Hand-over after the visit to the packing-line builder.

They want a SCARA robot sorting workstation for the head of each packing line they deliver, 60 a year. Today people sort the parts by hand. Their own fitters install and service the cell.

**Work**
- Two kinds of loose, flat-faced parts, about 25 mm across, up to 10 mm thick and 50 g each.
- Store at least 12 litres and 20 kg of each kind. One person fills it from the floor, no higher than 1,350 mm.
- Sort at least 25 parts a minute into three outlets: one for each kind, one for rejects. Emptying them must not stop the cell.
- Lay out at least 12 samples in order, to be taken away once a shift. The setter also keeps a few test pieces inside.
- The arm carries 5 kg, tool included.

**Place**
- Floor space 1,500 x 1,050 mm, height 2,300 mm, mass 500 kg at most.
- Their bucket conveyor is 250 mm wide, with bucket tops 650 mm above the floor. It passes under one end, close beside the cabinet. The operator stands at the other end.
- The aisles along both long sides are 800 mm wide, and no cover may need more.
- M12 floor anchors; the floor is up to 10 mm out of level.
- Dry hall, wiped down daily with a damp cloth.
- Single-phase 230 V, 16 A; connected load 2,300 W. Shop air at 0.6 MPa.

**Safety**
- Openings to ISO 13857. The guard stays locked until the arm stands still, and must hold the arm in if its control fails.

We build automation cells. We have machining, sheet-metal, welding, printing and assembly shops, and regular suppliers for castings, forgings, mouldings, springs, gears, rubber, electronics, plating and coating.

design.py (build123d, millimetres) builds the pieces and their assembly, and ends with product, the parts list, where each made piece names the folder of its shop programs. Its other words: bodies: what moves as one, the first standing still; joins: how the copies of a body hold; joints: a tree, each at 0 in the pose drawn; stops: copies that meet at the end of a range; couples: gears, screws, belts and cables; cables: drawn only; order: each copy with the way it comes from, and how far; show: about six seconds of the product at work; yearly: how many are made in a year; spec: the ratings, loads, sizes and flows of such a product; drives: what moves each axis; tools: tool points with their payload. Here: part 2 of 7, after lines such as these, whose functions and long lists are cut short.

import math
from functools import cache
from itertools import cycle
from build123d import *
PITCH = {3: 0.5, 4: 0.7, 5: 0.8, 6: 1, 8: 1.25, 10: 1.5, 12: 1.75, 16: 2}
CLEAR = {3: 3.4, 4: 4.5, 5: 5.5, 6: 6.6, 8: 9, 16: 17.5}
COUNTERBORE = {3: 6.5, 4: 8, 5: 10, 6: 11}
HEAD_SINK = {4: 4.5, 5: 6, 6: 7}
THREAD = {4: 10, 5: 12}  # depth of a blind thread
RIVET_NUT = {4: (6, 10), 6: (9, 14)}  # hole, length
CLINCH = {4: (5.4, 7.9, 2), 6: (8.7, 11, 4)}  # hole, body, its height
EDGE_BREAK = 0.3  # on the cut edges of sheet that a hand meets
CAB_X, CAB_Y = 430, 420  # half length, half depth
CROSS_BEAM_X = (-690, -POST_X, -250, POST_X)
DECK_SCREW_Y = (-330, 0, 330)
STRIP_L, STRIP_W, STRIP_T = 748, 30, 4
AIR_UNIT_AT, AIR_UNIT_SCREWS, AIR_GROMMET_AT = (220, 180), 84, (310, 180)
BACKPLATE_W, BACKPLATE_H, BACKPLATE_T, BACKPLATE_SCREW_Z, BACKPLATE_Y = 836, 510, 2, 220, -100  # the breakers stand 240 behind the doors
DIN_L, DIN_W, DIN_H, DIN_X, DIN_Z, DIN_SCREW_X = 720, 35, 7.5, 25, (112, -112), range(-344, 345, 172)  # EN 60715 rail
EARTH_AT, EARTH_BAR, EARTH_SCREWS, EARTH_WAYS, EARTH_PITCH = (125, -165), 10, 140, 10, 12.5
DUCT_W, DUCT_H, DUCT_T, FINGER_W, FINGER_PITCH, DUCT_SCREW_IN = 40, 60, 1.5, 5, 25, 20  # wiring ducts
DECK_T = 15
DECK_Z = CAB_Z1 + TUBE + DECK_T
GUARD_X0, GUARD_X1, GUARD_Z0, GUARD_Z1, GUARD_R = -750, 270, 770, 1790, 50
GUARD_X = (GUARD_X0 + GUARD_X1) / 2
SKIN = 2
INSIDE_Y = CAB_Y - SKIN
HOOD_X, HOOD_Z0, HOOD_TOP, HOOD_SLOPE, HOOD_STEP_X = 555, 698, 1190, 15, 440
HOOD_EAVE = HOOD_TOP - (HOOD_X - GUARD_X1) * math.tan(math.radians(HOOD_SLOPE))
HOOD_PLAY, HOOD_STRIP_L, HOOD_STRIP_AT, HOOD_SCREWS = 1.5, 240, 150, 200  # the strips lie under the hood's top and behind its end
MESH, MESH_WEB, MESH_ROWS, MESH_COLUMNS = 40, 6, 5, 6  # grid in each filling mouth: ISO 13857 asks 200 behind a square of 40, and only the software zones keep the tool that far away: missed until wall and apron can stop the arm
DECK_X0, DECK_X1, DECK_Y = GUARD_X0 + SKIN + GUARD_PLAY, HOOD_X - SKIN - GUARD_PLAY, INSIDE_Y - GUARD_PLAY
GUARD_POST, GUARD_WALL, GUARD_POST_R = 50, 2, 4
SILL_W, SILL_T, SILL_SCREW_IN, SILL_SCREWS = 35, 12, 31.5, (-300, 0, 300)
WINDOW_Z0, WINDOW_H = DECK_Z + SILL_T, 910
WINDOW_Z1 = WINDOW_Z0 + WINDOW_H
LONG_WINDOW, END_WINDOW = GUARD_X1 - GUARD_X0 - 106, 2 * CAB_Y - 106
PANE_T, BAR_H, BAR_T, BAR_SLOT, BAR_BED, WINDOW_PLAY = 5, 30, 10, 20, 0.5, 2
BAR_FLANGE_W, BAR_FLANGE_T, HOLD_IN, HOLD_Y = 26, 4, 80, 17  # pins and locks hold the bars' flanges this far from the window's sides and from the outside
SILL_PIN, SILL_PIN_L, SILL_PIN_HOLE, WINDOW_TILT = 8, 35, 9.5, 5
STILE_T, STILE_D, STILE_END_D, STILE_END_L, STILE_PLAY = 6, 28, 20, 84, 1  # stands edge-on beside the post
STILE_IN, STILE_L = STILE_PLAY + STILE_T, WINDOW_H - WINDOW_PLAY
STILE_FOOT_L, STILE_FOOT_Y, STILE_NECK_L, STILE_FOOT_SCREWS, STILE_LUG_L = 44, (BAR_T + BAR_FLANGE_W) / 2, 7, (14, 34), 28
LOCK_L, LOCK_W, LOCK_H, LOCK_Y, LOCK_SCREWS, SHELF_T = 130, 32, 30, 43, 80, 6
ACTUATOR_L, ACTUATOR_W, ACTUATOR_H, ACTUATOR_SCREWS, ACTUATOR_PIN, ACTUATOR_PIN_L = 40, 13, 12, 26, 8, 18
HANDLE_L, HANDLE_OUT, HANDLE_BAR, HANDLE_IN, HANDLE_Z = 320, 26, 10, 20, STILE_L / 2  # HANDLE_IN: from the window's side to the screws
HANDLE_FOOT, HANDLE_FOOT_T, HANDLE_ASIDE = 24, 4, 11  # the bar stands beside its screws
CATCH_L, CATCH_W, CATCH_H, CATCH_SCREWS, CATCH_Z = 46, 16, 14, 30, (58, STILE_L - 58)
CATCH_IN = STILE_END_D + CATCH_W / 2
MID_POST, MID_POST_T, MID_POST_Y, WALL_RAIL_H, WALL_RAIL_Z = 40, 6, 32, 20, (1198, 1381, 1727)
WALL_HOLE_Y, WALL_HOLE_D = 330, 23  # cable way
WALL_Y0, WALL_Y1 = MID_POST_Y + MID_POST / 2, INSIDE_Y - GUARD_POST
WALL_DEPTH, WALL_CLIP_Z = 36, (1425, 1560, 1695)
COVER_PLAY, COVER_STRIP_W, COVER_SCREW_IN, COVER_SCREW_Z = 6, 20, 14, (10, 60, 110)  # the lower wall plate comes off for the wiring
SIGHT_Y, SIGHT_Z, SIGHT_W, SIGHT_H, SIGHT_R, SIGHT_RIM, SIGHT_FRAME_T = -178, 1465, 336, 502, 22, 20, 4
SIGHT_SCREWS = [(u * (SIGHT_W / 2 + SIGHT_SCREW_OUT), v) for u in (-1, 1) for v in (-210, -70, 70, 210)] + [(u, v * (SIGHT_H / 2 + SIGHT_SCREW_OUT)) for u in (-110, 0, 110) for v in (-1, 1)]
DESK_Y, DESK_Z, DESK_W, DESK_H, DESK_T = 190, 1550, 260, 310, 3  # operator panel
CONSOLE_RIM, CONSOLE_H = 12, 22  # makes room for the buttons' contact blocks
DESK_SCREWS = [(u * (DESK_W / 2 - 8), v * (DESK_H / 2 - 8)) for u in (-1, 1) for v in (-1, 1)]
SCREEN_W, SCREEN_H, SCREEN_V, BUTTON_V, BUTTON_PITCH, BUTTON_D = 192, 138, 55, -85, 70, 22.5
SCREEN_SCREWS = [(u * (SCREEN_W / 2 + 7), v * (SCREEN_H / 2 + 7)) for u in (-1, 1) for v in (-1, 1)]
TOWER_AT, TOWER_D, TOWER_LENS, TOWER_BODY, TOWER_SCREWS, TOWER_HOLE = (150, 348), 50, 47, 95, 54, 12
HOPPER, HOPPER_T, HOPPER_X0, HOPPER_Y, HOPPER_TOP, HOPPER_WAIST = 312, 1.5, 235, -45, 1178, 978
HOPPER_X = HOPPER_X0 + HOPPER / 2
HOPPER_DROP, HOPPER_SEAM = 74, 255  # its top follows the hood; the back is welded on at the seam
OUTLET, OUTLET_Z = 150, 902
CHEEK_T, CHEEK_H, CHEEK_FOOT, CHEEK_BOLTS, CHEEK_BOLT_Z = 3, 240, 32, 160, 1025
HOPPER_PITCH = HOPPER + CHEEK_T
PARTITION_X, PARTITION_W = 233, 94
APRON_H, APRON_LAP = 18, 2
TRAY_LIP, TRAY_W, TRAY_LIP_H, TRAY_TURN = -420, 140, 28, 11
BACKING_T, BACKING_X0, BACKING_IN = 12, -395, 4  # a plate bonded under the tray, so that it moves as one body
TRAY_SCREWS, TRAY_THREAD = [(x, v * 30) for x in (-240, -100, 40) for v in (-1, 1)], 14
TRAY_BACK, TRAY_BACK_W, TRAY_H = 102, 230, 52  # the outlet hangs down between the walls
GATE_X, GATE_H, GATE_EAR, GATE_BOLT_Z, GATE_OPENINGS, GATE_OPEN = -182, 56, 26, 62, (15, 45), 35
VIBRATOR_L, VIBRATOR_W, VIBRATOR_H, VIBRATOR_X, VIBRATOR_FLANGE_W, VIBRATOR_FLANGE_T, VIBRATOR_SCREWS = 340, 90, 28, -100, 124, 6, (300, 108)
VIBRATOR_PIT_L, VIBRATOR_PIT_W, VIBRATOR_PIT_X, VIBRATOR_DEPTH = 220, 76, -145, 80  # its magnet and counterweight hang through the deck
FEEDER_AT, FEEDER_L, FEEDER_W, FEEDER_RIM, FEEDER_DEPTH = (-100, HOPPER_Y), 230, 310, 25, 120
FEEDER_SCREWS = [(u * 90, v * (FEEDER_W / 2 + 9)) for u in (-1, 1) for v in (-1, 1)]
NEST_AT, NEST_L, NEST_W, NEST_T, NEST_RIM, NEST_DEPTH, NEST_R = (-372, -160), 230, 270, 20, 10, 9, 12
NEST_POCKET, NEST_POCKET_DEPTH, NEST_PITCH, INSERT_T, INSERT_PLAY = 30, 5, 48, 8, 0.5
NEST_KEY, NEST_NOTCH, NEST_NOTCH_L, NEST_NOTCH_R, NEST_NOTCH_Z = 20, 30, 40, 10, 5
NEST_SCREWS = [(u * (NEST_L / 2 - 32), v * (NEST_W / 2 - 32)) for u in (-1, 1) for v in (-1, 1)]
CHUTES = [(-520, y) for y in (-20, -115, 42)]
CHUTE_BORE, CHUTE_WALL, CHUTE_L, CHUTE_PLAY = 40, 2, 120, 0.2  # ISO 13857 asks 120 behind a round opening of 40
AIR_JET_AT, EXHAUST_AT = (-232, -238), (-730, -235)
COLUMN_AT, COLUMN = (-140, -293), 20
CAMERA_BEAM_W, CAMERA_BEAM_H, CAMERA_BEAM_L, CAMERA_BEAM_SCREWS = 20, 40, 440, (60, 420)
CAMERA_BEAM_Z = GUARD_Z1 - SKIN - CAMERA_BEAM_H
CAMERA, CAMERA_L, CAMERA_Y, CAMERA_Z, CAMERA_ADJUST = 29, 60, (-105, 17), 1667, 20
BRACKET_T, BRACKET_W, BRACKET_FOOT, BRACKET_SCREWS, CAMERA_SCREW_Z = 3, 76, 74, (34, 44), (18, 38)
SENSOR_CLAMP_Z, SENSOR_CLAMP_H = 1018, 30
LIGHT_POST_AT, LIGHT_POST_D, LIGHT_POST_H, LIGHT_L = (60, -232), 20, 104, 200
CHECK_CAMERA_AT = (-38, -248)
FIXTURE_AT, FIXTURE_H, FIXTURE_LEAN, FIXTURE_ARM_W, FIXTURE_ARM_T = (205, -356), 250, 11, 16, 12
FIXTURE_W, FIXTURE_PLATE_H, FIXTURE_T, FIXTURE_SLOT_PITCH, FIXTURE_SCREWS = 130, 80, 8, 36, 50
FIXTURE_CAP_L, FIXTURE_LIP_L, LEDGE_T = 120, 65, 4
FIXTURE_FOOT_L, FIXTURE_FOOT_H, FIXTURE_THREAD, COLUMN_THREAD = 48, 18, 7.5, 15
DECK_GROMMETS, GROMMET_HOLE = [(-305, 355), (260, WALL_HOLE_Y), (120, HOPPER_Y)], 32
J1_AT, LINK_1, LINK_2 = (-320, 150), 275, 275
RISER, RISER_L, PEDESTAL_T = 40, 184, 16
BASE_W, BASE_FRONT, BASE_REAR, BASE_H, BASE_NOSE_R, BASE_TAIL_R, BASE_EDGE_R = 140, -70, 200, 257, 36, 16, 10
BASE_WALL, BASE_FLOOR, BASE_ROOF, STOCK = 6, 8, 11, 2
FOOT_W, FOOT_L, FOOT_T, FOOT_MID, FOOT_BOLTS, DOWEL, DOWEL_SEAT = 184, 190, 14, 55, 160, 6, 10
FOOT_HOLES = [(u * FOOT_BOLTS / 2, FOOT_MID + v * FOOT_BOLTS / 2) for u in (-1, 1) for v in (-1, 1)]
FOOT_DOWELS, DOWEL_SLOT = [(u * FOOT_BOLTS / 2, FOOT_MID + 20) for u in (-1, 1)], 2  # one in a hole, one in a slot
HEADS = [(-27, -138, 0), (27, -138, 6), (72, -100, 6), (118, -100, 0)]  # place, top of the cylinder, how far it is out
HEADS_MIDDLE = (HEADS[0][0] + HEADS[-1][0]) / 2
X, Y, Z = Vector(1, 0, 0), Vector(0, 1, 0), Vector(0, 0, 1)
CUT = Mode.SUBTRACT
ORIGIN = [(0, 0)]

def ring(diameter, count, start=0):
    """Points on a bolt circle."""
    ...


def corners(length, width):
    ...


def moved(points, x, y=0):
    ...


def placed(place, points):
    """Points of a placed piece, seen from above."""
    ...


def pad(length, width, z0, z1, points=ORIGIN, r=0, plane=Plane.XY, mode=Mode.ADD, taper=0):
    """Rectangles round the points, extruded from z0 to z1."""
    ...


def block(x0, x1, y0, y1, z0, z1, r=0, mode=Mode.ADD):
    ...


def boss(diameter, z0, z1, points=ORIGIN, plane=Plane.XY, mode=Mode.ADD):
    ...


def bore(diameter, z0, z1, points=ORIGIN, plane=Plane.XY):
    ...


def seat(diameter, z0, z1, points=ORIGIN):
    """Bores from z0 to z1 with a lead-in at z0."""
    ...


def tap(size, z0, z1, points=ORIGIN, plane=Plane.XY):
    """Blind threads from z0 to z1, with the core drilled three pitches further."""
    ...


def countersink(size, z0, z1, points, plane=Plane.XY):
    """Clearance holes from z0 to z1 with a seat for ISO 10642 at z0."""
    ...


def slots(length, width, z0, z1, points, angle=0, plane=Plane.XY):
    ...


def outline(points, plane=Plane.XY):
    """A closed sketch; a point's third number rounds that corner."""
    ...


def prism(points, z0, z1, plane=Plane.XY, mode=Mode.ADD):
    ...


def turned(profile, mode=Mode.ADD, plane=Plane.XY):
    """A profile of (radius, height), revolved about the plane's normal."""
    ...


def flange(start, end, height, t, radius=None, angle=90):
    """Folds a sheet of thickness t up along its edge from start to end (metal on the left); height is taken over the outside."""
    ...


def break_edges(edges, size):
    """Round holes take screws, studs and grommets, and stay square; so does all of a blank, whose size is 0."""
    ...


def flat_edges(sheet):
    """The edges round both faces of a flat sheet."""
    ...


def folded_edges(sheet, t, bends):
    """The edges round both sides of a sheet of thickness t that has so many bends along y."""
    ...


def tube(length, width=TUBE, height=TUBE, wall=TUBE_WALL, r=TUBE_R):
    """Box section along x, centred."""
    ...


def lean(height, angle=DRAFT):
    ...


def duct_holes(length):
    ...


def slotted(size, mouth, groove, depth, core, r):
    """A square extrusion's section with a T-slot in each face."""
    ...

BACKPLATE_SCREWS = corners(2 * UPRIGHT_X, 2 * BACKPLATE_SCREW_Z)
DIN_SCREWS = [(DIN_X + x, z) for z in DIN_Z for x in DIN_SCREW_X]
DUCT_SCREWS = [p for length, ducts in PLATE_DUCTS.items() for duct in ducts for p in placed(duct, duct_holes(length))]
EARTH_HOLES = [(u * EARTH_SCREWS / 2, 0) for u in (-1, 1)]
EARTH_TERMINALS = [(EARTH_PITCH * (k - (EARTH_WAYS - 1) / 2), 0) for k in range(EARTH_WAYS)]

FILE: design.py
BACKPLATE_NUTS = DIN_SCREWS + DUCT_SCREWS + moved(EARTH_HOLES, *EARTH_AT)


@cache
def make_backplate():
    with BuildPart() as plate:
        pad(BACKPLATE_W, BACKPLATE_H, 0, BACKPLATE_T, r=4)
        bore(CLEAR[6], 0, BACKPLATE_T, BACKPLATE_SCREWS)
        bore(CLINCH[4][0], 0, BACKPLATE_T, BACKPLATE_NUTS)
    return plate.part


@cache
def make_din_rail():
    with BuildPart() as rail:
        half = [(13.5, 0), (13.5, DIN_H - 1), (DIN_W / 2, DIN_H - 1), (DIN_W / 2, DIN_H), (12.5, DIN_H), (12.5, 1)]
        prism(half + [(-u, v) for u, v in half[::-1]], -DIN_L / 2, DIN_L / 2, Plane.YZ)
        bore(CLEAR[4], 0, 1, [(x, 0) for x in DIN_SCREW_X])
    return rail.part


@cache
def make_device(width, height, depth):
    """A housing that clips on the rail, with a terminal step above and below."""
    with BuildPart() as device:
        pad(width, height, DIN_H - 4, DIN_H + depth)
        pad(width, DIN_W, DIN_H - 1, DIN_H, mode=CUT)
        pad(width, DIN_W - 3, 0, DIN_H - 1, mode=CUT)
        pad(width, 24, DIN_H + depth - 16, DIN_H + depth, [(0, v * height / 2) for v in (-1, 1)], mode=CUT)
        count = max(int(width // 14), 1)
        bore(5, DIN_H + depth - 20, DIN_H + depth - 16, [((k - (count - 1) / 2) * 12, v * (height / 2 - 6)) for k in range(count) for v in (-1, 1)])
    return device.part


@cache
def make_duct(length, branches=()):
    """Along x. Its hooked fingers hold the wires in; on the -y side they are broken out at the branches."""
    half, count = DUCT_W / 2, int(length // FINGER_PITCH) + 1
    fingers = [FINGER_PITCH * (k - (count - 1) / 2) for k in range(count)]
    with BuildPart() as duct:
        pad(length, DUCT_W, 0, 6)
        pad(FINGER_W, DUCT_W, 6, DUCT_H, [(x, 0) for x in fingers])
        pad(length, DUCT_W - 2 * DUCT_T, DUCT_T, DUCT_H - DUCT_T, mode=CUT)
        pad(length, DUCT_T, DUCT_H - DUCT_T, DUCT_H, mode=CUT)
        for x in branches:
            block(x - 2 * FINGER_PITCH, x + 2 * FINGER_PITCH, -half, 0, 6, DUCT_H, mode=CUT)
        bore(CLEAR[4], 0, DUCT_T, duct_holes(length))
    return duct.part


@cache
def make_earth_bar():
    with BuildPart() as bar:
        pad(EARTH_SCREWS + 12, EARTH_BAR, 0, EARTH_BAR)
        bore(CLEAR[4], 0, EARTH_BAR, EARTH_HOLES)
        bore(4, EARTH_BAR - 1, EARTH_BAR, EARTH_TERMINALS)
    return bar.part


@cache
def make_air_unit():
    with BuildPart() as unit:
        pad(AIR_UNIT_SCREWS + 14, 24, 0, 3, r=3)
        pad(66, 36, 3, 45, r=3)
        boss(30, -42, 55, [(-16, 24)], Plane.XZ)
        boss(26, 45, 54, [(14, 0)])
        bore(CLEAR[4], 0, 3, [(u * AIR_UNIT_SCREWS / 2, 0) for u in (-1, 1)])
    return unit.part


# ================================================================ deck
WINDOWS = [(Pos(GUARD_X, -CAB_Y, WINDOW_Z0), LONG_WINDOW), (Pos(GUARD_X, CAB_Y, WINDOW_Z0) * Rot(0, 0, 180), LONG_WINDOW),
           (Pos(GUARD_X0, 0, WINDOW_Z0) * Rot(0, 0, -90), END_WINDOW)]  # x along the sill, y inward
HOPPERS = [Pos(HOPPER_X, HOPPER_Y + v * HOPPER_PITCH / 2, DECK_Z) for v in (-1, 1)]
TRAYS = [hopper * Rot(0, 0, v * TRAY_TURN) for hopper, v in zip(HOPPERS, (-1, 1))]
CHEEKS = [Pos(HOPPER_X, HOPPER_Y + v * HOPPER_PITCH - CHEEK_T / 2, DECK_Z) for v in (-1, 0, 1)]
CHEEK_HOLES = [(u * CHEEK_BOLTS / 2, CHEEK_FOOT - 12) for u in (-1, 1)]
VIBRATOR_HOLES = moved(corners(*VIBRATOR_SCREWS), VIBRATOR_X)
SMALL_FEET = [(0, -18), (0, 18)]
FIXTURE_FEET = [(u * (FIXTURE_FOOT_L / 2 - 8), 0) for u in (-1, 1)]
DECK_SCREWS = [(x, y) for x in CROSS_BEAM_X for y in DECK_SCREW_Y]
SILL_HOLES = [p for window, _ in WINDOWS for p in placed(window, [(u, SILL_SCREW_IN) for u in SILL_SCREWS])]
STAND_HOLES = [p for cheek in CHEEKS for p in placed(cheek, CHEEK_HOLES)]
DRIVE_UNIT_HOLES = [p for tray in TRAYS for p in placed(tray, VIBRATOR_HOLES)] + moved(FEEDER_SCREWS, *FEEDER_AT)
SMALL_UNIT_HOLES = moved(SMALL_FEET, *AIR_JET_AT) + moved(SMALL_FEET, *CHECK_CAMERA_AT)
UNDERSIDE_HOLES = [COLUMN_AT, LIGHT_POST_AT, *moved(FIXTURE_FEET, *FIXTURE_AT)]


@cache
def make_deck():
    with BuildPart() as deck:
        block(DECK_X0, DECK_X1, -DECK_Y, DECK_Y, 0, DECK_T, 4)
        pad(FEEDER_L - 26, FEEDER_W - 26, 0, DECK_T, [FEEDER_AT], 10, mode=CUT)
        for tray in TRAYS:
            pad(VIBRATOR_PIT_L + 6, VIBRATOR_PIT_W + 6, 0, DECK_T, [(VIBRATOR_PIT_X, 0)], 8, Plane(Pos(0, 0, -DECK_Z) * tray), CUT)
        bore(CHUTE_BORE + 2 * CHUTE_WALL + CHUTE_PLAY, 0, DECK_T, CHUTES)
        bore(GROMMET_HOLE, 0, DECK_T, DECK_GROMMETS)
        countersink(6, DECK_T, 0, DECK_SCREWS)
        bore(8, 0, DECK_T, moved(FOOT_HOLES, *J1_AT))
        bore(6, 0, DECK_T, SILL_HOLES + STAND_HOLES + DRIVE_UNIT_HOLES + moved(NEST_SCREWS, *NEST_AT))
        bore(5, 0, DECK_T, SMALL_UNIT_HOLES + [EXHAUST_AT])
        bore(CLEAR[5], 0, DECK_T, UNDERSIDE_HOLES)
    return deck.part


@cache
def make_drop_chute():
    with BuildPart() as chute:
        boss(CHUTE_BORE + 2 * CHUTE_WALL, 0, CHUTE_L)
        bore(CHUTE_BORE, 0, CHUTE_L)
    return chute.part


@cache
def make_exhaust_valve():
    """Lets the air that is left out of the line, once the air unit is shut."""
    with BuildPart() as valve:
        turned([(0, -8), (2.5, -8), (2.5, 0), (6, 0), (6, 26), (7, 26), (7, 52), (5, 56), (0, 56)])
    return valve.part


# ================================================================ guard
@cache
def make_long_skin(edge_break=EDGE_BREAK):
    """Front and rear, drawn in the cell's x and z."""
    with BuildPart() as skin:
        prism([(GUARD_X0, GUARD_Z0, 3), (HOOD_STEP_X, GUARD_Z0, 2), (HOOD_STEP_X, HOOD_Z0, 2), (HOOD_X, HOOD_Z0, 8), (HOOD_X, HOOD_EAVE, 2 * SKIN), (GUARD_X1, HOOD_TOP),
               (GUARD_X1, GUARD_Z1, GUARD_R), (GUARD_X0, GUARD_Z1, GUARD_R)], 0, SKIN)
        pad(LONG_WINDOW, WINDOW_H, 0, SKIN, [(GUARD_X, WINDOW_Z0 + WINDOW_H / 2)], mode=CUT)
        break_edges(flat_edges(skin), edge_break)
    return skin.part


@cache
def make_left_skin(edge_break=EDGE_BREAK):
    with BuildPart() as skin:
        block(-INSIDE_Y, INSIDE_Y, GUARD_Z0, WINDOW_Z1, 0, SKIN)
        block(-END_WINDOW / 2, END_WINDOW / 2, WINDOW_Z0, WINDOW_Z1, 0, SKIN, mode=CUT)
        break_edges(flat_edges(skin), edge_break)
    return skin.part


WALL_POST_BOLTS = [(MID_POST_Y, z) for z in WALL_CLIP_Z[:2]]
WALL_RAIL_BOLTS = [(MID_POST_Y, z) for z in WALL_RAIL_Z]


@cache
def make_right_skin(edge_break=EDGE_BREAK):
    """Drawn in the cell's y and z."""
    with BuildPart() as skin:
        block(-INSIDE_Y, INSIDE_Y, HOOD_TOP, WINDOW_Z1, 0, SKIN)
        pad(SIGHT_W, SIGHT_H, 0, SKIN, [(SIGHT_Y, SIGHT_Z)], SIGHT_R, mode=CUT)
        pad(DESK_W - 32, DESK_H - 32, 0, SKIN, [(DESK_Y, DESK_Z)], 6, mode=CUT)
        bore(CLINCH[4][0], 0, SKIN, moved(SIGHT_SCREWS, SIGHT_Y, SIGHT_Z))
        bore(CLINCH[6][0], 0, SKIN, WALL_POST_BOLTS + WALL_RAIL_BOLTS)
        break_edges(flat_edges(skin), edge_break)
    return skin.part


@cache
def make_console():
    """A shallow tray: face on z = 0, rims toward the wall."""
    x, y, fold = DESK_W / 2 + CONSOLE_RIM, DESK_H / 2 + CONSOLE_RIM, 2 * SKIN
    rim = [(fold - x, fold - y), (x - fold, fold - y), (x - fold, y - fold), (fold - x, y - fold)]
    with BuildPart() as console:
        prism(rim, 0, SKIN)
        for a, b in zip(rim, rim[1:] + rim[:1]):
            step = (Vector(*b) - Vector(*a)).normalized() * SKIN
            flange(tuple(Vector(*a) + step)[:2], tuple(Vector(*b) - step)[:2], CONSOLE_H, SKIN)
        pad(DESK_W - 32, DESK_H - 32, 0, SKIN, r=6, mode=CUT)
        bore(CLINCH[4][0], 0, SKIN, DESK_SCREWS)
    return console.part


ROOF_SCREWS = [(COLUMN_AT[0], COLUMN_AT[1] + y) for y in CAMERA_BEAM_SCREWS]
TOWER_HOLES = moved(ring(TOWER_SCREWS, 3), *TOWER_AT)


def on_roof(points):
    return [(x - GUARD_X, -y) for x, y in points]


@cache
def make_roof(edge_break=EDGE_BREAK):
    """Lies upside down: its top is z = 0."""
    flat = GUARD_X1 - GUARD_X - GUARD_R
    with BuildPart() as roof:
        pad(2 * flat, 2 * INSIDE_Y, 0, SKIN)
        for u in (-1, 1):
            flange((u * flat, -u * INSIDE_Y), (u * flat, u * INSIDE_Y), GUARD_Z1 - WINDOW_Z1, SKIN, GUARD_R - SKIN)
        bore(CLEAR[5], 0, SKIN, on_roof(ROOF_SCREWS))
        bore(CLINCH[4][0], 0, SKIN, on_roof(TOWER_HOLES))
        bore(TOWER_HOLE, 0, SKIN, on_roof([TOWER_AT]))
        break_edges(folded_edges(roof, SKIN, 2), edge_break)
    return roof.part


HOOD_TURN, HOOD_Y = 90 - HOOD_SLOPE, INSIDE_Y - HOOD_PLAY
HOOD_RUN = (HOOD_X - GUARD_X1) / math.cos(math.radians(HOOD_SLOPE))
HOOD_FACES = [Plane.XY, Plane((HOOD_RUN, 0, 0)).rotated((0, -HOOD_TURN, 0))]
HOOD_STRIPS = [(HOOD_STRIP_AT, v * (INSIDE_Y - STRIP_W / 2)) for v in (-1, 1)]
HOOD_STRIP_HOLES = [(u * HOOD_SCREWS / 2, 0) for u in (-1, 1)]
HOOD_HOLES = [p for strip in HOOD_STRIPS for p in moved(HOOD_STRIP_HOLES, *strip)]


@cache
def make_hood(edge_break=EDGE_BREAK):
    """The sloping top lies upside down on z = 0, from its upper edge along x; the end wall is its flange. With it off, hoppers and trays come out."""
    setback = 2 * SKIN * math.tan(math.radians(HOOD_TURN / 2))
    run = HOOD_RUN - setback
    with BuildPart() as hood:
        block(0, run, -HOOD_Y, HOOD_Y, 0, SKIN)
        flange((run, -HOOD_Y), (run, HOOD_Y), HOOD_EAVE - HOOD_Z0 - setback + 2 * SKIN - 8, SKIN, angle=HOOD_TURN)
        with BuildSketch() as mouths:
            with Locations(*[(run / 2, -hopper.position.Y) for hopper in HOPPERS]), GridLocations(MESH + MESH_WEB, MESH + MESH_WEB, MESH_ROWS, MESH_COLUMNS):
                RectangleRounded(MESH, MESH, 3)
        extrude(mouths.sketch, SKIN, mode=CUT)
        for face in HOOD_FACES:
            bore(CLEAR[6], 0, SKIN, HOOD_HOLES, face)  # wide, for the weldment's scatter
        break_edges(folded_edges(hood, SKIN, 1), edge_break)
    return hood.part


@cache
def make_hood_strip():
    with BuildPart() as strip:
        pad(HOOD_STRIP_L, STRIP_W, 0, STRIP_T)
        bore(5, 0, STRIP_T, HOOD_STRIP_HOLES)
    return strip.part


POST_L = WINDOW_Z1 - DECK_Z
POST_HOLES = [(SILL_T + z + v * CATCH_SCREWS / 2 - POST_L / 2, GUARD_POST / 2 + SKIN - CATCH_IN) for z in CATCH_Z for v in (-1, 1)]
WALL_RAIL_L = WALL_Y1 - WALL_Y0 + MID_POST
WALL_RAIL_Y = WALL_Y1 - WALL_RAIL_L / 2
WALL_RAIL_HOLE, WALL_RAIL_BOLT = (WALL_HOLE_Y - WALL_RAIL_Y, 0), (MID_POST_Y - WALL_RAIL_Y, 0)
WALL_Z = [z + WALL_RAIL_H / 2 for z in WALL_RAIL_Z[:2]]  # the foot of each wall plate
WALL_H = [above - WALL_RAIL_H / 2 - z for z, above in zip(WALL_Z, WALL_RAIL_Z[1:])]
WALL_POST_HOLES = [(z - WALL_Z[1], 0) for _, z in WALL_POST_BOLTS]
COVER_STRIP_X = (COVER_SCREW_IN, WALL_Y1 - WALL_Y0 - COVER_SCREW_IN)
COVER_STRIP_HOLES = [(z, 0) for z in COVER_SCREW_Z]
WALL_PLATE_HOLES = [(x, z) for x in COVER_STRIP_X for z in COVER_SCREW_Z]


@cache
def make_corner_post():
    """Its outer corner is at +y, -z; the two inner faces take the windows' catches."""
    with BuildPart() as post:
        tube(POST_L, GUARD_POST, GUARD_POST, GUARD_WALL, GUARD_POST_R)
        bore(RIVET_NUT[4][0], 0, GUARD_POST, POST_HOLES)
        bore(RIVET_NUT[4][0], 0, GUARD_POST, [(x, -y) for x, y in POST_HOLES], Plane.XZ)
    return post.part


@cache
def make_wall_post():
    with BuildPart() as post:
        block(0, WALL_H[1], -MID_POST / 2, MID_POST / 2, 0, MID_POST_T)
        bore(CLEAR[6], 0, MID_POST_T, WALL_POST_HOLES)
    return post.part


@cache
def make_wall_rail():
    with BuildPart() as rail:
        tube(WALL_RAIL_L, MID_POST, WALL_RAIL_H, GUARD_WALL, GUARD_POST_R)
        bore(WALL_HOLE_D, -WALL_RAIL_H, WALL_RAIL_H, [WALL_RAIL_HOLE])
        bore(CLEAR[6], -MID_POST, MID_POST, [WALL_RAIL_BOLT], Plane.XZ)
    return rail.part


@cache
def make_wall_plate(level):
    """Its return runs back to the skin. The upper one is welded in, the lower one screwed on."""
    play = 0 if level else COVER_PLAY
    height = WALL_H[level] - play
    with BuildPart() as plate:
        block(2 * SKIN, WALL_Y1 - WALL_Y0 - play / 2, 0, height, 0, SKIN)
        flange((2 * SKIN, height), (2 * SKIN, 0), WALL_DEPTH - play / 2, SKIN)
        if not level:
            bore(CLEAR[3], 0, SKIN, WALL_PLATE_HOLES)
    return plate.part


@cache
def make_cover_strip():
    with BuildPart() as strip:
        block(0, WALL_H[0], -COVER_STRIP_W / 2, COVER_STRIP_W / 2, 0, STRIP_T)
        bore(3, 0, STRIP_T, COVER_STRIP_HOLES)
    return strip.part


@cache
def make_wall_clip():
    with BuildPart() as clip:
        pad(10, 22, 0, 8, r=2)
        pad(5, 22, 2, 6, mode=CUT)
    return clip.part


@cache
def make_wall_lip():
    """Closes the gap over the hoppers to a hand that comes in at their mouths."""
    with BuildPart() as lip:
        block(-MID_POST / 2, MID_POST / 2, -WALL_Y1, MID_POST_Y - MID_POST / 2, 0, SKIN)
    return lip.part


@cache
def make_hopper_apron():
    """Hangs in front of the slot that is left over the hoppers' walls."""
    with BuildPart() as apron:
        block(-WALL_Y1, WALL_Y1 - PARTITION_W, 0, APRON_H, 0, SKIN)
        pad(16, 8, 0, SKIN, [(MID_POST_Y, APRON_H)], 2, mode=CUT)  # round the rail's bolt
    return apron.part


@cache
def make_rail_plug():
    with BuildPart() as plug:  # its ribs are left out
        pad(MID_POST - 2 * GUARD_WALL, WALL_RAIL_H - 2 * GUARD_WALL, 0, -12, r=GUARD_POST_R - GUARD_WALL)
        pad(MID_POST - 4 * GUARD_WALL, WALL_RAIL_H - 4 * GUARD_WALL, -2, -12, r=1, mode=CUT)
    return plug.part


@cache
def make_partition():
    with BuildPart() as partition:
        block(WALL_Y1 - PARTITION_W, WALL_Y1, DECK_Z + 2, WALL_RAIL_Z[0] - WALL_RAIL_H / 2, 0, CHEEK_T)
    return partition.part


# A window is a closed frame of two bars and two steel stiles. Its lower bar stands over two pins, and two locks hold its upper bar, so that it can rise by 2 of the pins' 23.
# It is sized only for the shoulder running away at full speed with full payload (110 J with the motor's push), not yet for both joints (225 J and more). At 110 J it bulges by 62 at most, lifts 10 on its pins, and loads a lock with 2200 N.
# The stiles yield before the locks do, and are renewed after such a blow. Unlocked, the window is tilted out by its handles and lifted off the pins.
def holds(width):
    return [u * (width / 2 - HOLD_IN) for u in (-1, 1)]


@cache
def make_sill(width):
    with BuildPart() as sill:
        block(-width / 2 - 1, width / 2 + 1, SKIN, SKIN + SILL_W, -SILL_T, 0)
        bore(CLEAR[6], -SILL_T, 0, [(u, SILL_SCREW_IN) for u in SILL_SCREWS])
        bore(SILL_PIN, -SILL_T, 0, [(x, HOLD_Y) for x in holds(width)])
    return sill.part


LOCK_HOLES = [(u * LOCK_SCREWS / 2, LOCK_Y) for u in (-1, 1)]
ACTUATOR_HOLES = [(u * ACTUATOR_SCREWS / 2, 0) for u in (-1, 1)]
ACTUATOR_Z = -WINDOW_PLAY - BAR_FLANGE_T  # its top, from the window's head


@cache
def make_lock_shelf():
    """Lies on a corner post, mitred to meet its neighbour; the lock hangs at x = 0."""
    corner, back = HOLD_IN + GUARD_POST + SKIN, LOCK_Y + LOCK_W / 2
    with BuildPart() as shelf:
        prism([(-LOCK_L / 2, SKIN), (corner - SKIN, SKIN, 1), (corner - back, back), (-LOCK_L / 2, back, 3)], -SHELF_T / 2, SHELF_T / 2)
        bore(5, -SHELF_T / 2, SHELF_T / 2, LOCK_HOLES)
    return shelf.part


@cache
def make_window_lock():
    """Hangs under z = 0."""
    with BuildPart() as lock:  # its sprung bolt, which drops into the groove of the actuator's pin, is left out
        pad(LOCK_L, LOCK_W, 0, -LOCK_H, [(0, LOCK_Y)], 3)
        bore(CLEAR[5], 0, -LOCK_H, LOCK_HOLES)
        bore(COUNTERBORE[5], HEAD_SINK[5] - LOCK_H, -LOCK_H, LOCK_HOLES)
        bore(ACTUATOR_PIN + 3, 0, -LOCK_Y, [(0, ACTUATOR_Z - ACTUATOR_H / 2)], Plane.XZ)
    return lock.part


@cache
def make_lock_actuator():
    """Hangs under z = 0; its pin points into the cell."""
    r, tip = ACTUATOR_PIN / 2, ACTUATOR_PIN_L
    with BuildPart() as actuator:
        pad(ACTUATOR_L, ACTUATOR_W, 0, -ACTUATOR_H, r=2)
        turned([(0, 0), (r, 0), (r, tip - 9), (r - 1.5, tip - 9), (r - 1.5, tip - 5), (r, tip - 5), (r, tip - 3), (r - 2, tip), (0, tip)],
               plane=Plane((0, ACTUATOR_W / 2, -ACTUATOR_H / 2), z_dir=Y))
        bore(4, 0, -ACTUATOR_H, ACTUATOR_HOLES)
    return actuator.part


def handle_holes(width):
    return moved(corners(width - 2 * HANDLE_IN, HANDLE_L), 0, HANDLE_Z)

@cache
def make_pane(width):
    x = width / 2 - STILE_IN - STILE_PLAY
    with BuildPart() as pane:
        block(-x, x, BAR_H - BAR_SLOT, STILE_L - BAR_H + BAR_SLOT, 0, PANE_T)
        bore(CLEAR[6], 0, PANE_T, handle_holes(width))
    return pane.part


def bar_holes(width):
    """For the sill's pins, the actuators' screws and the stiles' screws."""
    pins = [(x, HOLD_Y - BAR_T / 2) for x in holds(width)]
    stiles = [(u * (width / 2 - STILE_IN - x), BAR_FLANGE_W / 2) for u in (-1, 1) for x in STILE_FOOT_SCREWS]
    return pins, [p for pin in pins for p in moved(ACTUATOR_HOLES, *pin)], stiles


@cache
def make_window_bar(width):
    """The pane is bedded in neutral silicone, which lets it grow with heat."""
    x, under = width / 2 - STILE_IN, -BAR_H / 2
    pins, screws, stiles = bar_holes(width)
    with BuildPart() as bar:
        pad(BAR_T, BAR_H, -x, x, r=1, plane=Plane.YZ)
        block(-x, x, 0, BAR_FLANGE_W - BAR_T / 2, under, under + BAR_FLANGE_T)
        pad(PANE_T + 2 * BAR_BED, BAR_SLOT, -x, x, [(0, (BAR_H - BAR_SLOT) / 2)], plane=Plane.YZ, mode=CUT)
        bore(SILL_PIN_HOLE, under, under + BAR_FLANGE_T, pins)
        countersink(4, under, under + BAR_FLANGE_T, screws)
        countersink(5, under, under + BAR_FLANGE_T, stiles)
    return bar.part


STILE_FOOT_HOLES, STILE_LUG_HOLE = [(x, 0) for x in STILE_FOOT_SCREWS], (HANDLE_IN - STILE_IN, 0)


@cache
def make_window_stile(edge_break=EDGE_BREAK):
    """Lies along x, its outer edge on y = 0; the catches' magnets hold its narrow ends."""
    end, neck, shoulder = STILE_L / 2, STILE_L / 2 - STILE_END_L, STILE_L / 2 - STILE_END_L - STILE_D
    half = [(end, 0), (end, STILE_END_D), (neck, STILE_END_D), (shoulder, STILE_D)]
    with BuildPart() as stile:
        prism(half + [(-x, y) for x, y in half[::-1]], -STILE_T / 2, STILE_T / 2)
        break_edges(flat_edges(stile), edge_break)
    return stile.part


@cache
def make_stile_foot():
    """Welded to a stile at x = 0, and screwed to a bar's flange; its neck passes the catch as the window is lifted."""
    y, neck = (BAR_FLANGE_W - BAR_T - 1) / 2, STILE_END_D - STILE_FOOT_Y
    with BuildPart() as foot:
        prism([(0, -y), (STILE_FOOT_L, -y), (STILE_FOOT_L, y), (STILE_NECK_L, y), (STILE_NECK_L, neck, 1), (0, neck)], -STILE_T / 2, STILE_T / 2)
        bore(5, -STILE_T / 2, STILE_T / 2, STILE_FOOT_HOLES)
    return foot.part


@cache
def make_stile_lug():
    """Welded to a stile at x = 0; a handle's screw clamps the pane on it."""
    with BuildPart() as lug:
        y = HANDLE_FOOT / 2
        prism([(0, -y), (STILE_LUG_L, -y, 3), (STILE_LUG_L, y, 3), (0, y)], -STILE_T / 2, STILE_T / 2)
        bore(5, -STILE_T / 2, STILE_T / 2, [STILE_LUG_HOLE])
    return lug.part


@cache
def make_handle():
    ends = [(0, v * HANDLE_L / 2) for v in (-1, 1)]
    with BuildPart() as handle:
        pad(HANDLE_FOOT + 2, HANDLE_FOOT, 0, HANDLE_FOOT_T, moved(ends, HANDLE_ASIDE + (HANDLE_BAR - HANDLE_FOOT) / 2), 2)
        pad(HANDLE_BAR, HANDLE_FOOT - 4, HANDLE_FOOT_T, HANDLE_OUT - HANDLE_BAR, moved(ends, HANDLE_ASIDE))
        pad(HANDLE_BAR, HANDLE_L + HANDLE_FOOT - 4, HANDLE_OUT - HANDLE_BAR, HANDLE_OUT, [(HANDLE_ASIDE, 0)])
        bore(CLEAR[5], 0, HANDLE_FOOT_T, ends)
    return handle.part


@cache
def make_sight_pane():
    with BuildPart() as pane:
        pad(SIGHT_W + 2 * SIGHT_RIM, SIGHT_H + 2 * SIGHT_RIM, 0, PANE_T, r=6)
        bore(CLEAR[6], 0, PANE_T, SIGHT_SCREWS)
    return pane.part


@cache
def make_sight_frame():
    with BuildPart() as frame:
        pad(SIGHT_W + 2 * SIGHT_RIM, SIGHT_H + 2 * SIGHT_RIM, 0, SIGHT_FRAME_T, r=6)
        pad(SIGHT_W, SIGHT_H, 0, SIGHT_FRAME_T, r=SIGHT_R, mode=CUT)
        bore(CLEAR[4], 0, SIGHT_FRAME_T, SIGHT_SCREWS)
    return frame.part


@cache
def make_operator_plate(edge_break=EDGE_BREAK):
    with BuildPart() as plate:
        pad(DESK_W, DESK_H, 0, DESK_T, r=6)
        pad(SCREEN_W, SCREEN_H, 0, DESK_T, [(0, SCREEN_V)], 2, mode=CUT)
        bore(BUTTON_D, 0, DESK_T, [(u * BUTTON_PITCH, BUTTON_V) for u in (-1, 0, 1)])
        bore(CLEAR[4], 0, DESK_T, DESK_SCREWS)
        bore(CLEAR[3], 0, DESK_T, moved(SCREEN_SCREWS, 0, SCREEN_V))
        break_edges(flat_edges(plate), edge_break)
    return plate.part


@cache
def make_touch_panel():
    with BuildPart() as screen:
        pad(SCREEN_W + 26, SCREEN_H + 26, 0, 8, r=5)
        pad(154, 86, 7.5, 8, mode=CUT)
        bore(3, 0, 6, SCREEN_SCREWS)
        pad(SCREEN_W - 0.4, SCREEN_H - 0.4, 0, -28, r=2)
    return screen.part


@cache
def make_button(head, height):
    with BuildPart() as button:
        turned([(0, -20), (11, -20), (11, 0), (15, 0), (15, 8), (11, 8), (11, height - 8), (head / 2, height - 7), (head / 2, height - 3), (head / 2 - 4, height), (0, height)])
    return button.part


@cache
def make_contact_block(width, height, depth):
    """Clips on the stem of a button or handle, behind its nut; the panel's face is z = 0."""
    with BuildPart() as body:
        pad(width, height, -12, -depth, r=2)
        bore(22, -12, -20)
    return body.part


@cache
def make_isolator_handle():
    with BuildPart() as handle:
        boss(22, 0, -20)
        pad(48, 48, 0, 6, r=4)
        boss(42, 6, 18)
        pad(10, 42, 18, 34, r=3)
        bore(8, -5, 5, [(12, 26)], Plane.YZ)  # for a padlock
    return handle.part


@cache
def make_tower_stem():
    with BuildPart() as stem:
        turned([(5, 2), (8.5, 2), (8.5, 0), (35, 0), (35, 4), (12, 5), (9, 10), (9, 45), (21, 46), (23, TOWER_BODY), (0, TOWER_BODY), (0, 52), (5, 52)])
        bore(CLEAR[4], 0, 6, ring(TOWER_SCREWS, 3))
        bore(9, 3, 6, ring(TOWER_SCREWS, 3))
    return stem.part


@cache
def make_tower_lens():
    with BuildPart() as lens:
        boss(TOWER_D, 0, TOWER_LENS)
        chamfer(lens.edges().filter_by(GeomType.CIRCLE), 1)
    return lens.part


# ================================================================ hoppers and feeders
def hopper_wall(height, sides):
    """The wall lies on z = 0, x across and y up; the sides are its flanges."""
    flat = HOPPER / 2 - 2 * HOPPER_T
    block(-flat, flat, 0, height, 0, HOPPER_T)
    flange((flat, 0), (flat, height), sides, HOPPER_T)
    flange((-flat, height), (-flat, 0), sides, HOPPER_T)


@cache
def make_hopper_bin():
    height = HOPPER_TOP - HOPPER_WAIST
    with BuildPart() as bin_:
        hopper_wall(height, HOPPER_SEAM)
        prism([(height, 35), (height - HOPPER_DROP, HOPPER_SEAM), (height, HOPPER_SEAM)], -HOPPER, HOPPER, Plane.YZ, CUT)
        bore(CLEAR[5], -HOPPER, HOPPER, [(CHEEK_BOLT_Z - HOPPER_WAIST, HOPPER / 2 + u * CHEEK_BOLTS / 2) for u in (-1, 1)], Plane.YZ)
    return bin_.part


@cache
def make_hopper_back():
    with BuildPart() as back:
        hopper_wall(HOPPER_TOP - HOPPER_WAIST - HOPPER_DROP, HOPPER - HOPPER_SEAM)
    return back.part


FUNNEL_TOP = HOPPER - 2 * HOPPER_T
FUNNEL_SLANT = math.hypot((FUNNEL_TOP - OUTLET) / 2, HOPPER_WAIST - OUTLET_Z)
FUNNEL_TILT = math.degrees(math.atan2((FUNNEL_TOP - OUTLET) / 2, HOPPER_WAIST - OUTLET_Z))


@cache
def make_funnel_plate():
    with BuildPart() as plate:
        prism([(-FUNNEL_TOP / 2, 0), (-OUTLET / 2, -FUNNEL_SLANT), (OUTLET / 2, -FUNNEL_SLANT), (FUNNEL_TOP / 2, 0)], 0, HOPPER_T)
    return plate.part


@cache
def make_hopper_cheek():
    """A foot on z = 0 toward +y, and an upright leaf from y = 0."""
    x = HOPPER / 2 - 4
    with BuildPart() as cheek:
        block(-x, x, 2 * CHEEK_T, CHEEK_FOOT, 0, CHEEK_T)
        flange((-x, 2 * CHEEK_T), (x, 2 * CHEEK_T), CHEEK_H, CHEEK_T)
        bore(CLEAR[6], 0, CHEEK_T, CHEEK_HOLES)
        bore(CLEAR[5], -CHEEK_T, 0, [(u * CHEEK_BOLTS / 2, CHEEK_BOLT_Z - DECK_Z) for u in (-1, 1)], Plane.XZ)
    return cheek.part


TRAY_TAPER = math.degrees(math.atan2((TRAY_BACK_W - TRAY_W) / 2, TRAY_BACK - TRAY_LIP))


def tray_half(x):
    """From the tray's middle to the outside of a wall."""
    return TRAY_W / 2 + lean(x - TRAY_LIP, TRAY_TAPER)


def tray_wall(v):
    """The outside of a wall at the gate's bolt: y is up, z points out of the tray."""
    x = GATE_X - GATE_EAR * 0.6
    return Plane((x, v * tray_half(x), 0), -v * X.rotate(Axis.Z, v * TRAY_TAPER), v * Y.rotate(Axis.Z, v * TRAY_TAPER))


@cache
def make_feed_tray():
    """Its walls are high round the outlet, carry the gate on two lugs, and fall toward the lip."""
    fold, lug = 2 * HOPPER_T, GATE_BOLT_Z + 8
    edge = lambda x, v: (x, v * (tray_half(x) - fold / math.cos(math.radians(TRAY_TAPER))))
    back = TRAY_BACK - 6  # the sides' bends end short of the back wall, for the punch
    with BuildPart() as tray:
        prism([edge(TRAY_LIP, -1), edge(TRAY_BACK, -1), edge(TRAY_BACK, 1), edge(TRAY_LIP, 1)], 0, HOPPER_T)
        flange(edge(TRAY_LIP, -1), edge(back, -1), lug, HOPPER_T)
        flange(edge(back, 1), edge(TRAY_LIP, 1), lug, HOPPER_T)
        for v in (-1, 1):
            x = tray_wall(v).to_local_coords(Vector(back, v * tray_half(back))).X
            pad(14, TRAY_H - fold - 1, 0, -HOPPER_T, [(x, (TRAY_H + fold + 1) / 2)], plane=tray_wall(v))
        prism([(TRAY_LIP - 1, TRAY_LIP_H), (GATE_X - GATE_EAR - 14, TRAY_H), (GATE_X - GATE_EAR - 4, lug), (GATE_X + 4, lug), (GATE_X + 14, TRAY_H), (TRAY_BACK + fold, TRAY_H),
               (TRAY_BACK + fold, lug + 1), (TRAY_LIP - 1, lug + 1)], -TRAY_BACK_W, TRAY_BACK_W, Plane.XZ, CUT)
        y = tray_half(TRAY_BACK) - fold - HOPPER_T
        flange((TRAY_BACK, -y), (TRAY_BACK, y), TRAY_H, HOPPER_T)
        bore(CLEAR[6], 0, HOPPER_T, TRAY_SCREWS)
        for v in (-1, 1):
            bore(CLEAR[5], 1, -fold, [(0, GATE_BOLT_Z)], tray_wall(v))
    return tray.part


GATE_FRAME = Location(Plane((GATE_X, 0, HOPPER_T + GATE_OPEN), -Y, -X))  # in the tray


@cache
def make_feed_gate():
    """Stands across the tray, y up from its lower edge; the slots in its ears set how deep the parts may lie."""
    turn, (least, most) = 90 + TRAY_TAPER, GATE_OPENINGS
    x = tray_half(GATE_X) - HOPPER_T / math.cos(math.radians(TRAY_TAPER)) - 2 * HOPPER_T * math.tan(math.radians(turn / 2))
    with BuildPart() as gate:
        block(-x, x, 0, GATE_H, 0, HOPPER_T)
        flange((x, 0), (x, GATE_H), GATE_EAR, HOPPER_T, angle=turn)
        flange((-x, GATE_H), (-x, 0), GATE_EAR, HOPPER_T, angle=turn)
        for v in (-1, 1):
            ear = Plane(GATE_FRAME.inverse() * tray_wall(v).location)
            slots(most - least, CLEAR[5], -3 * HOPPER_T, 0, [(0, GATE_BOLT_Z + GATE_OPEN - (least + most) / 2)], 90, ear)
    return gate.part


@cache
def make_tray_backing():
    edge = lambda x, v: (x, v * (tray_half(x) - BACKING_IN), 5)
    with BuildPart() as backing:
        prism([edge(BACKING_X0, -1), edge(TRAY_BACK, -1), edge(TRAY_BACK, 1), edge(BACKING_X0, 1)], 0, BACKING_T)
        bore(CLEAR[6], 0, BACKING_T, TRAY_SCREWS)
    return backing.part


@cache
def make_vibrator():
    """A bunker drive; its top carries the tray from the gate to the back of the hopper's outlet."""
    with BuildPart() as drive:
        pad(VIBRATOR_PIT_L, VIBRATOR_PIT_W, -VIBRATOR_DEPTH, 0, [(VIBRATOR_PIT_X, 0)], 6)
        pad(VIBRATOR_L, VIBRATOR_FLANGE_W, 0, VIBRATOR_FLANGE_T, [(VIBRATOR_X, 0)], 4)
        pad(VIBRATOR_L, VIBRATOR_W, VIBRATOR_FLANGE_T, VIBRATOR_H, [(VIBRATOR_X, 0)], 4)
        bore(CLEAR[6], 0, VIBRATOR_FLANGE_T, VIBRATOR_HOLES)
        bore(6, VIBRATOR_H, VIBRATOR_H - TRAY_THREAD, TRAY_SCREWS)
    return drive.part


@cache
def make_feeder():
    with BuildPart() as feeder:
        pad(FEEDER_L - 30, FEEDER_W - 30, -FEEDER_DEPTH, 0, r=10)
        pad(FEEDER_L, FEEDER_W + 36, 0, 4, r=6)
        pad(FEEDER_L, FEEDER_W, 4, FEEDER_RIM - 3, r=6)
        pad(FEEDER_L - 16, FEEDER_W - 16, FEEDER_RIM - 10, FEEDER_RIM, r=4, mode=CUT)
        bore(CLEAR[6], 0, 4, FEEDER_SCREWS)
    return feeder.part


@cache
def make_feeder_rim():
    with BuildPart() as rim:
        pad(FEEDER_L, FEEDER_W, FEEDER_RIM - 3, FEEDER_RIM, r=6)
        pad(FEEDER_L - 16, FEEDER_W - 16, FEEDER_RIM - 3, FEEDER_RIM, r=4, mode=CUT)
    return rim.part


def nest_recess(less=0):
    """One corner is cut off, so that the insert goes in one way only."""
    x, y, r = NEST_L / 2 - NEST_RIM - less, NEST_W / 2 - NEST_RIM - less, max(NEST_R - less, 1)
    key = NEST_KEY - less * (2 - math.sqrt(2))
    keyed = [(x, y - key, r), (x - key, y, r)] if key > 2 else [(x, y, max(r, 3))]
    return outline([(-x, -y, r), (x, -y, r), *keyed, (-x, y, r)])


NEST_NOTCHES = [(u * NEST_L / 2, 0) for u in (-1, 1)]
NEST_POCKETS = [(NEST_PITCH * (row - 1.5), HEADS_MIDDLE - x) for row in range(4) for x, _, _ in HEADS]


@cache
def make_nest():
    """The frame for the insert."""
    with BuildPart() as nest:
        pad(NEST_L, NEST_W, 0, NEST_T, r=6)
        extrude(Pos(0, 0, NEST_T - NEST_DEPTH) * nest_recess(), NEST_DEPTH, mode=CUT)
        pad(NEST_NOTCH_L, NEST_NOTCH, NEST_NOTCH_Z, NEST_T, NEST_NOTCHES, NEST_NOTCH_R, mode=CUT)
        countersink(6, NEST_T - NEST_DEPTH, 0, NEST_SCREWS)
    return nest.part


@cache
def make_nest_insert():
    """The tray for samples, and for sets that are wanted in order; all other parts leave by the chutes. Each row of pockets lies as the heads do, so that one stroke fills it."""
    with BuildPart() as insert:
        extrude(nest_recess(INSERT_PLAY), INSERT_T)
        bore(NEST_POCKET, INSERT_T - NEST_POCKET_DEPTH, INSERT_T, NEST_POCKETS)
    return insert.part


@cache
def make_air_jet_foot():
    with BuildPart() as foot:
        pad(24, 50, 0, 6, r=2)
        pad(24, 24, 6, 24, r=2)
        bore(CLEAR[5], 0, 6, SMALL_FEET)
    return foot.part


@cache
def make_air_jet():
    with BuildPart() as jet:
        prism([(-12, -12), (12, -12), (24, 0), (24, 12), (-24, 12), (-24, 0)], 24, 42)
        bore(2, -12, -8, [(5 * k, 35) for k in range(-4, 5)], Plane.XZ)
    return jet.part


@cache
def make_check_camera():
    """Looks up at the parts on the cups."""
    with BuildPart() as camera:
        pad(30, 50, 0, 6, r=2)
        pad(30, 24, 6, 42, r=2)
        boss(16, 42, 52)
        bore(12, 50, 52)
        bore(CLEAR[5], 0, 6, SMALL_FEET)
    return camera.part


@cache
def make_light_post():
    with BuildPart() as post:
        r = LIGHT_POST_D / 2
        turned([(0, 0), (r - 0.5, 0), (r, 0.5), (r, LIGHT_POST_H - 0.5), (r - 0.5, LIGHT_POST_H), (0, LIGHT_POST_H)])
        tap(5, 0, THREAD[5])
        tap(5, LIGHT_POST_H, LIGHT_POST_H - THREAD[5])
    return post.part


@cache
def make_bar_light():
    with BuildPart() as light:
        pad(20, LIGHT_L, 0, 8, [(0, -32)], 2)
        bore(CLEAR[5], 0, 8)
    return light.part


FIXTURE_EDGE = Pos(-FIXTURE_ARM_W / 2, FIXTURE_FOOT_H) * Rot(0, 0, FIXTURE_LEAN)  # the arm's leaning edge runs up this y axis
FIXTURE_EDGE_PLANE = Plane(FIXTURE_EDGE * Location(Plane.YZ))
LEDGE_X = FIXTURE_W / 2 + 2
LEDGE_HOLES = [(LEDGE_X + u * FIXTURE_SLOT_PITCH / 2, FIXTURE_T / 2) for u in (-1, 1)]
FIXTURE_HOLES = [FIXTURE_H - FIXTURE_FOOT_H - FIXTURE_PLATE_H / 2 + v * FIXTURE_SCREWS / 2 for v in (-1, 1)]


@cache
def make_fixture_arm():
    """Drawn in the cell's x and z."""
    x, z = FIXTURE_FOOT_L / 2, FIXTURE_FOOT_H
    top = placed(FIXTURE_EDGE, [(FIXTURE_ARM_W, FIXTURE_H - z), (0, FIXTURE_H - z)])
    knee = FIXTURE_ARM_W / math.cos(math.radians(FIXTURE_LEAN)) - FIXTURE_ARM_W / 2
    with BuildPart() as arm:
        prism([(-x, 0), (x, 0), (x, z, 2), (knee, z, 4), *top, (-FIXTURE_ARM_W / 2, z, 4), (-x, z, 2)], -FIXTURE_ARM_T / 2, FIXTURE_ARM_T / 2)
        tap(5, 0, -THREAD[5], FIXTURE_FEET, Plane.XZ)
        bore(4, 0, FIXTURE_ARM_W, [(y, 0) for y in FIXTURE_HOLES], FIXTURE_EDGE_PLANE)
    return arm.part


@cache
def make_fixture_plate():
    """A slotted rack; x runs from the arm toward the hoppers' middle."""
    with BuildPart() as plate:
        block(-8, FIXTURE_W - 8, -FIXTURE_PLATE_H / 2, FIXTURE_PLATE_H / 2, 0, FIXTURE_T, 3)
        slots(40, 12, 0, FIXTURE_T, [(LEDGE_X + k * FIXTURE_SLOT_PITCH, 0) for k in (-1, 0, 1)], 90)
        bore(CLEAR[4], 0, FIXTURE_T, [(0, v * FIXTURE_SCREWS / 2) for v in (-1, 1)])
        for v in (-1, 1):
            tap(4, v * FIXTURE_PLATE_H / 2, v * (FIXTURE_PLATE_H / 2 - FIXTURE_THREAD), LEDGE_HOLES, Plane.XZ)
    return plate.part


@cache
def make_fixture_ledge(length):
    with BuildPart() as ledge:
        pad(length, 26, 0, LEDGE_T, [(0, 7)], 3)
        bore(CLEAR[4], 0, LEDGE_T, [(u * FIXTURE_SLOT_PITCH / 2, 0) for u in (-1, 1)])
    return ledge.part


# ================================================================ cameras
def column_section():
    return slotted(COLUMN, 6, 11, 6, 5 - PITCH[5], 1.5)


@cache
def make_camera_column():
    length = CAMERA_BEAM_Z - DECK_Z
    with BuildPart() as column:
        extrude(column_section(), length)
        bore(5, 0, COLUMN_THREAD)
        bore(5, length, length - COLUMN_THREAD)
    return column.part


BRACKETS = [Pos(COLUMN_AT[0], y + v * (CAMERA / 2 + BRACKET_T), CAMERA_BEAM_Z) * Rot(0, 0, 90 + 90 * v) * Rot(0, 180, 0) for y, v in zip(CAMERA_Y, (-1, 1))]
BRACKET_HOLES = [p for bracket in BRACKETS for p in placed(bracket, [(0, y) for y in BRACKET_SCREWS])]
BEAM_HOLES = [(y - COLUMN_AT[1], 0) for _, y in BRACKET_HOLES]


@cache
def make_camera_beam():
    """Runs along x from the column."""
    with BuildPart() as beam:
        block(-COLUMN / 2, CAMERA_BEAM_L - COLUMN / 2, -CAMERA_BEAM_W / 2, CAMERA_BEAM_W / 2, 0, CAMERA_BEAM_H)
        countersink(5, CAMERA_BEAM_H, 0, ORIGIN)
        tap(5, CAMERA_BEAM_H, CAMERA_BEAM_H - THREAD[5], [(x, 0) for x in CAMERA_BEAM_SCREWS])
        tap(5, 0, THREAD[5], BEAM_HOLES)
    return beam.part


@cache
def make_camera_bracket():
    """Hangs upside down; the slots give the camera its travel in both directions."""
    drop = CAMERA_BEAM_Z - CAMERA_Z
    with BuildPart() as bracket:
        block(-BRACKET_W / 2, BRACKET_W / 2, 2 * BRACKET_T, BRACKET_FOOT, 0, BRACKET_T)
        flange((-BRACKET_W / 2, 2 * BRACKET_T), (BRACKET_W / 2, 2 * BRACKET_T), drop, BRACKET_T)
        for u in (-1, 1):
            prism([(u * BRACKET_W / 2, drop - 45), (u * BRACKET_W / 2, drop), (u * (BRACKET_W / 2 - 16), drop)], -BRACKET_T, 0, Plane.XZ, CUT)
        slots(2 * CAMERA_ADJUST + BRACKET_SCREWS[1] - BRACKET_SCREWS[0], CLEAR[5], 0, BRACKET_T, [(0, sum(BRACKET_SCREWS) / 2)], 90)
        slots(2 * CAMERA_ADJUST, CLEAR[3], -BRACKET_T, 0, [(0, drop - z) for z in CAMERA_SCREW_Z], plane=Plane.XZ)
    return bracket.part


@cache
def make_camera():
    with BuildPart() as camera:
        pad(CAMERA, CAMERA, 0, CAMERA_L, r=2)
        boss(28, 0, -10)  # C-mount lens
        bore(20, -8, -10)
        bore(3, CAMERA / 2, CAMERA / 2 - 6, [(0, z) for z in CAMERA_SCREW_Z], Plane.XZ)
    return camera.part


SENSOR_HOLES = [(-62, 0), (-38, 0)]
CLAMP_BACK, CLAMP_PLAY, CLAMP_RELIEF = 26, 0.3, 9  # the reliefs clear the column's corners
CLAMP_CORNERS = moved(corners(COLUMN - 5, COLUMN - 5), CLAMP_PLAY / 2)


@cache
def make_sensor_clamp():
    with BuildPart() as clamp:
        prism([(-72, -10, 3), (-22, -10, 6), (-22, -20, 3), (CLAMP_BACK, -20, 3), (CLAMP_BACK, 20, 3), (-22, 20, 3), (-22, 10, 6), (-72, 10, 3)], 0, SENSOR_CLAMP_H)
        pad(COLUMN + CLAMP_PLAY, COLUMN + CLAMP_PLAY, 0, SENSOR_CLAMP_H, [(CLAMP_PLAY / 2, 0)], mode=CUT)
        bore(CLAMP_RELIEF, 0, SENSOR_CLAMP_H, CLAMP_CORNERS)
        bore(8, COLUMN / 2, CLAMP_BACK, [(0, SENSOR_CLAMP_H / 2)], Plane.YZ)
        tap(4, 0, THREAD[4], SENSOR_HOLES)
    return clamp.part


@cache
def make_level_sensor():
    """Its lens looks down at 45 degrees onto the feeder's plate."""
    lens = Plane((-50, 4, -8), z_dir=Y - Z)
    with BuildPart() as sensor:
        pad(40, 20, 0, -14, [(-50, 0)], 2)
        bore(CLEAR[4], 0, -14, SENSOR_HOLES)
        boss(10, 0, 11, plane=lens)
        bore(8, 10, 11, plane=lens)
    return sensor.part


# ================================================================ arm: pedestal and base (origin on J1, under the foot; y toward the rear)
@cache
def make_riser():
    with BuildPart() as riser:
        pad(RISER_L, RISER, 0, RISER)
        bore(CLEAR[8], 0, RISER, [(u * FOOT_BOLTS / 2, 0) for u in (-1, 1)])
    return riser.part


@cache
def make_pedestal_plate():
    with BuildPart() as plate:
        pad(FOOT_W, FOOT_BOLTS + RISER, 0, PEDESTAL_T, [(0, FOOT_MID)], 6)
        bore(CLEAR[8], 0, PEDESTAL_T, FOOT_HOLES)
        seat(DOWEL, PEDESTAL_T, PEDESTAL_T - DOWEL_SEAT, FOOT_DOWELS)
        bore(DOWEL - 0.2, PEDESTAL_T, PEDESTAL_T - DOWEL_SEAT - 1, FOOT_DOWELS)
        bore(4, 0, PEDESTAL_T, JUNCTION_HOLES)
    return plate.part


JUNCTION_HOLES = [(-66, FOOT_MID + 20 + v * 26) for v in (-1, 1)]


@cache
def make_junction_box():
    """Takes the air jet's lead, and has three sockets to spare; it hangs under the pedestal plate."""
    with BuildPart() as box:
        pad(40, 72, 0, -30, [(-70, FOOT_MID + 20)], 4)
        bore(CLEAR[4], 0, -30, JUNCTION_HOLES)
    return box.part


def base_plan(grow, z, tail=STOCK):
    """The right half of the base seen from above; front and rear lean back from the parting."""
    x, front, rear = BASE_W / 2 + grow, BASE_FRONT - grow, BASE_REAR + tail + grow
    return outline([(0, front - lean(x)), (x, front, BASE_NOSE_R + grow), (x, rear, BASE_TAIL_R + grow), (0, rear + lean(x))], Plane.XY.offset(z))
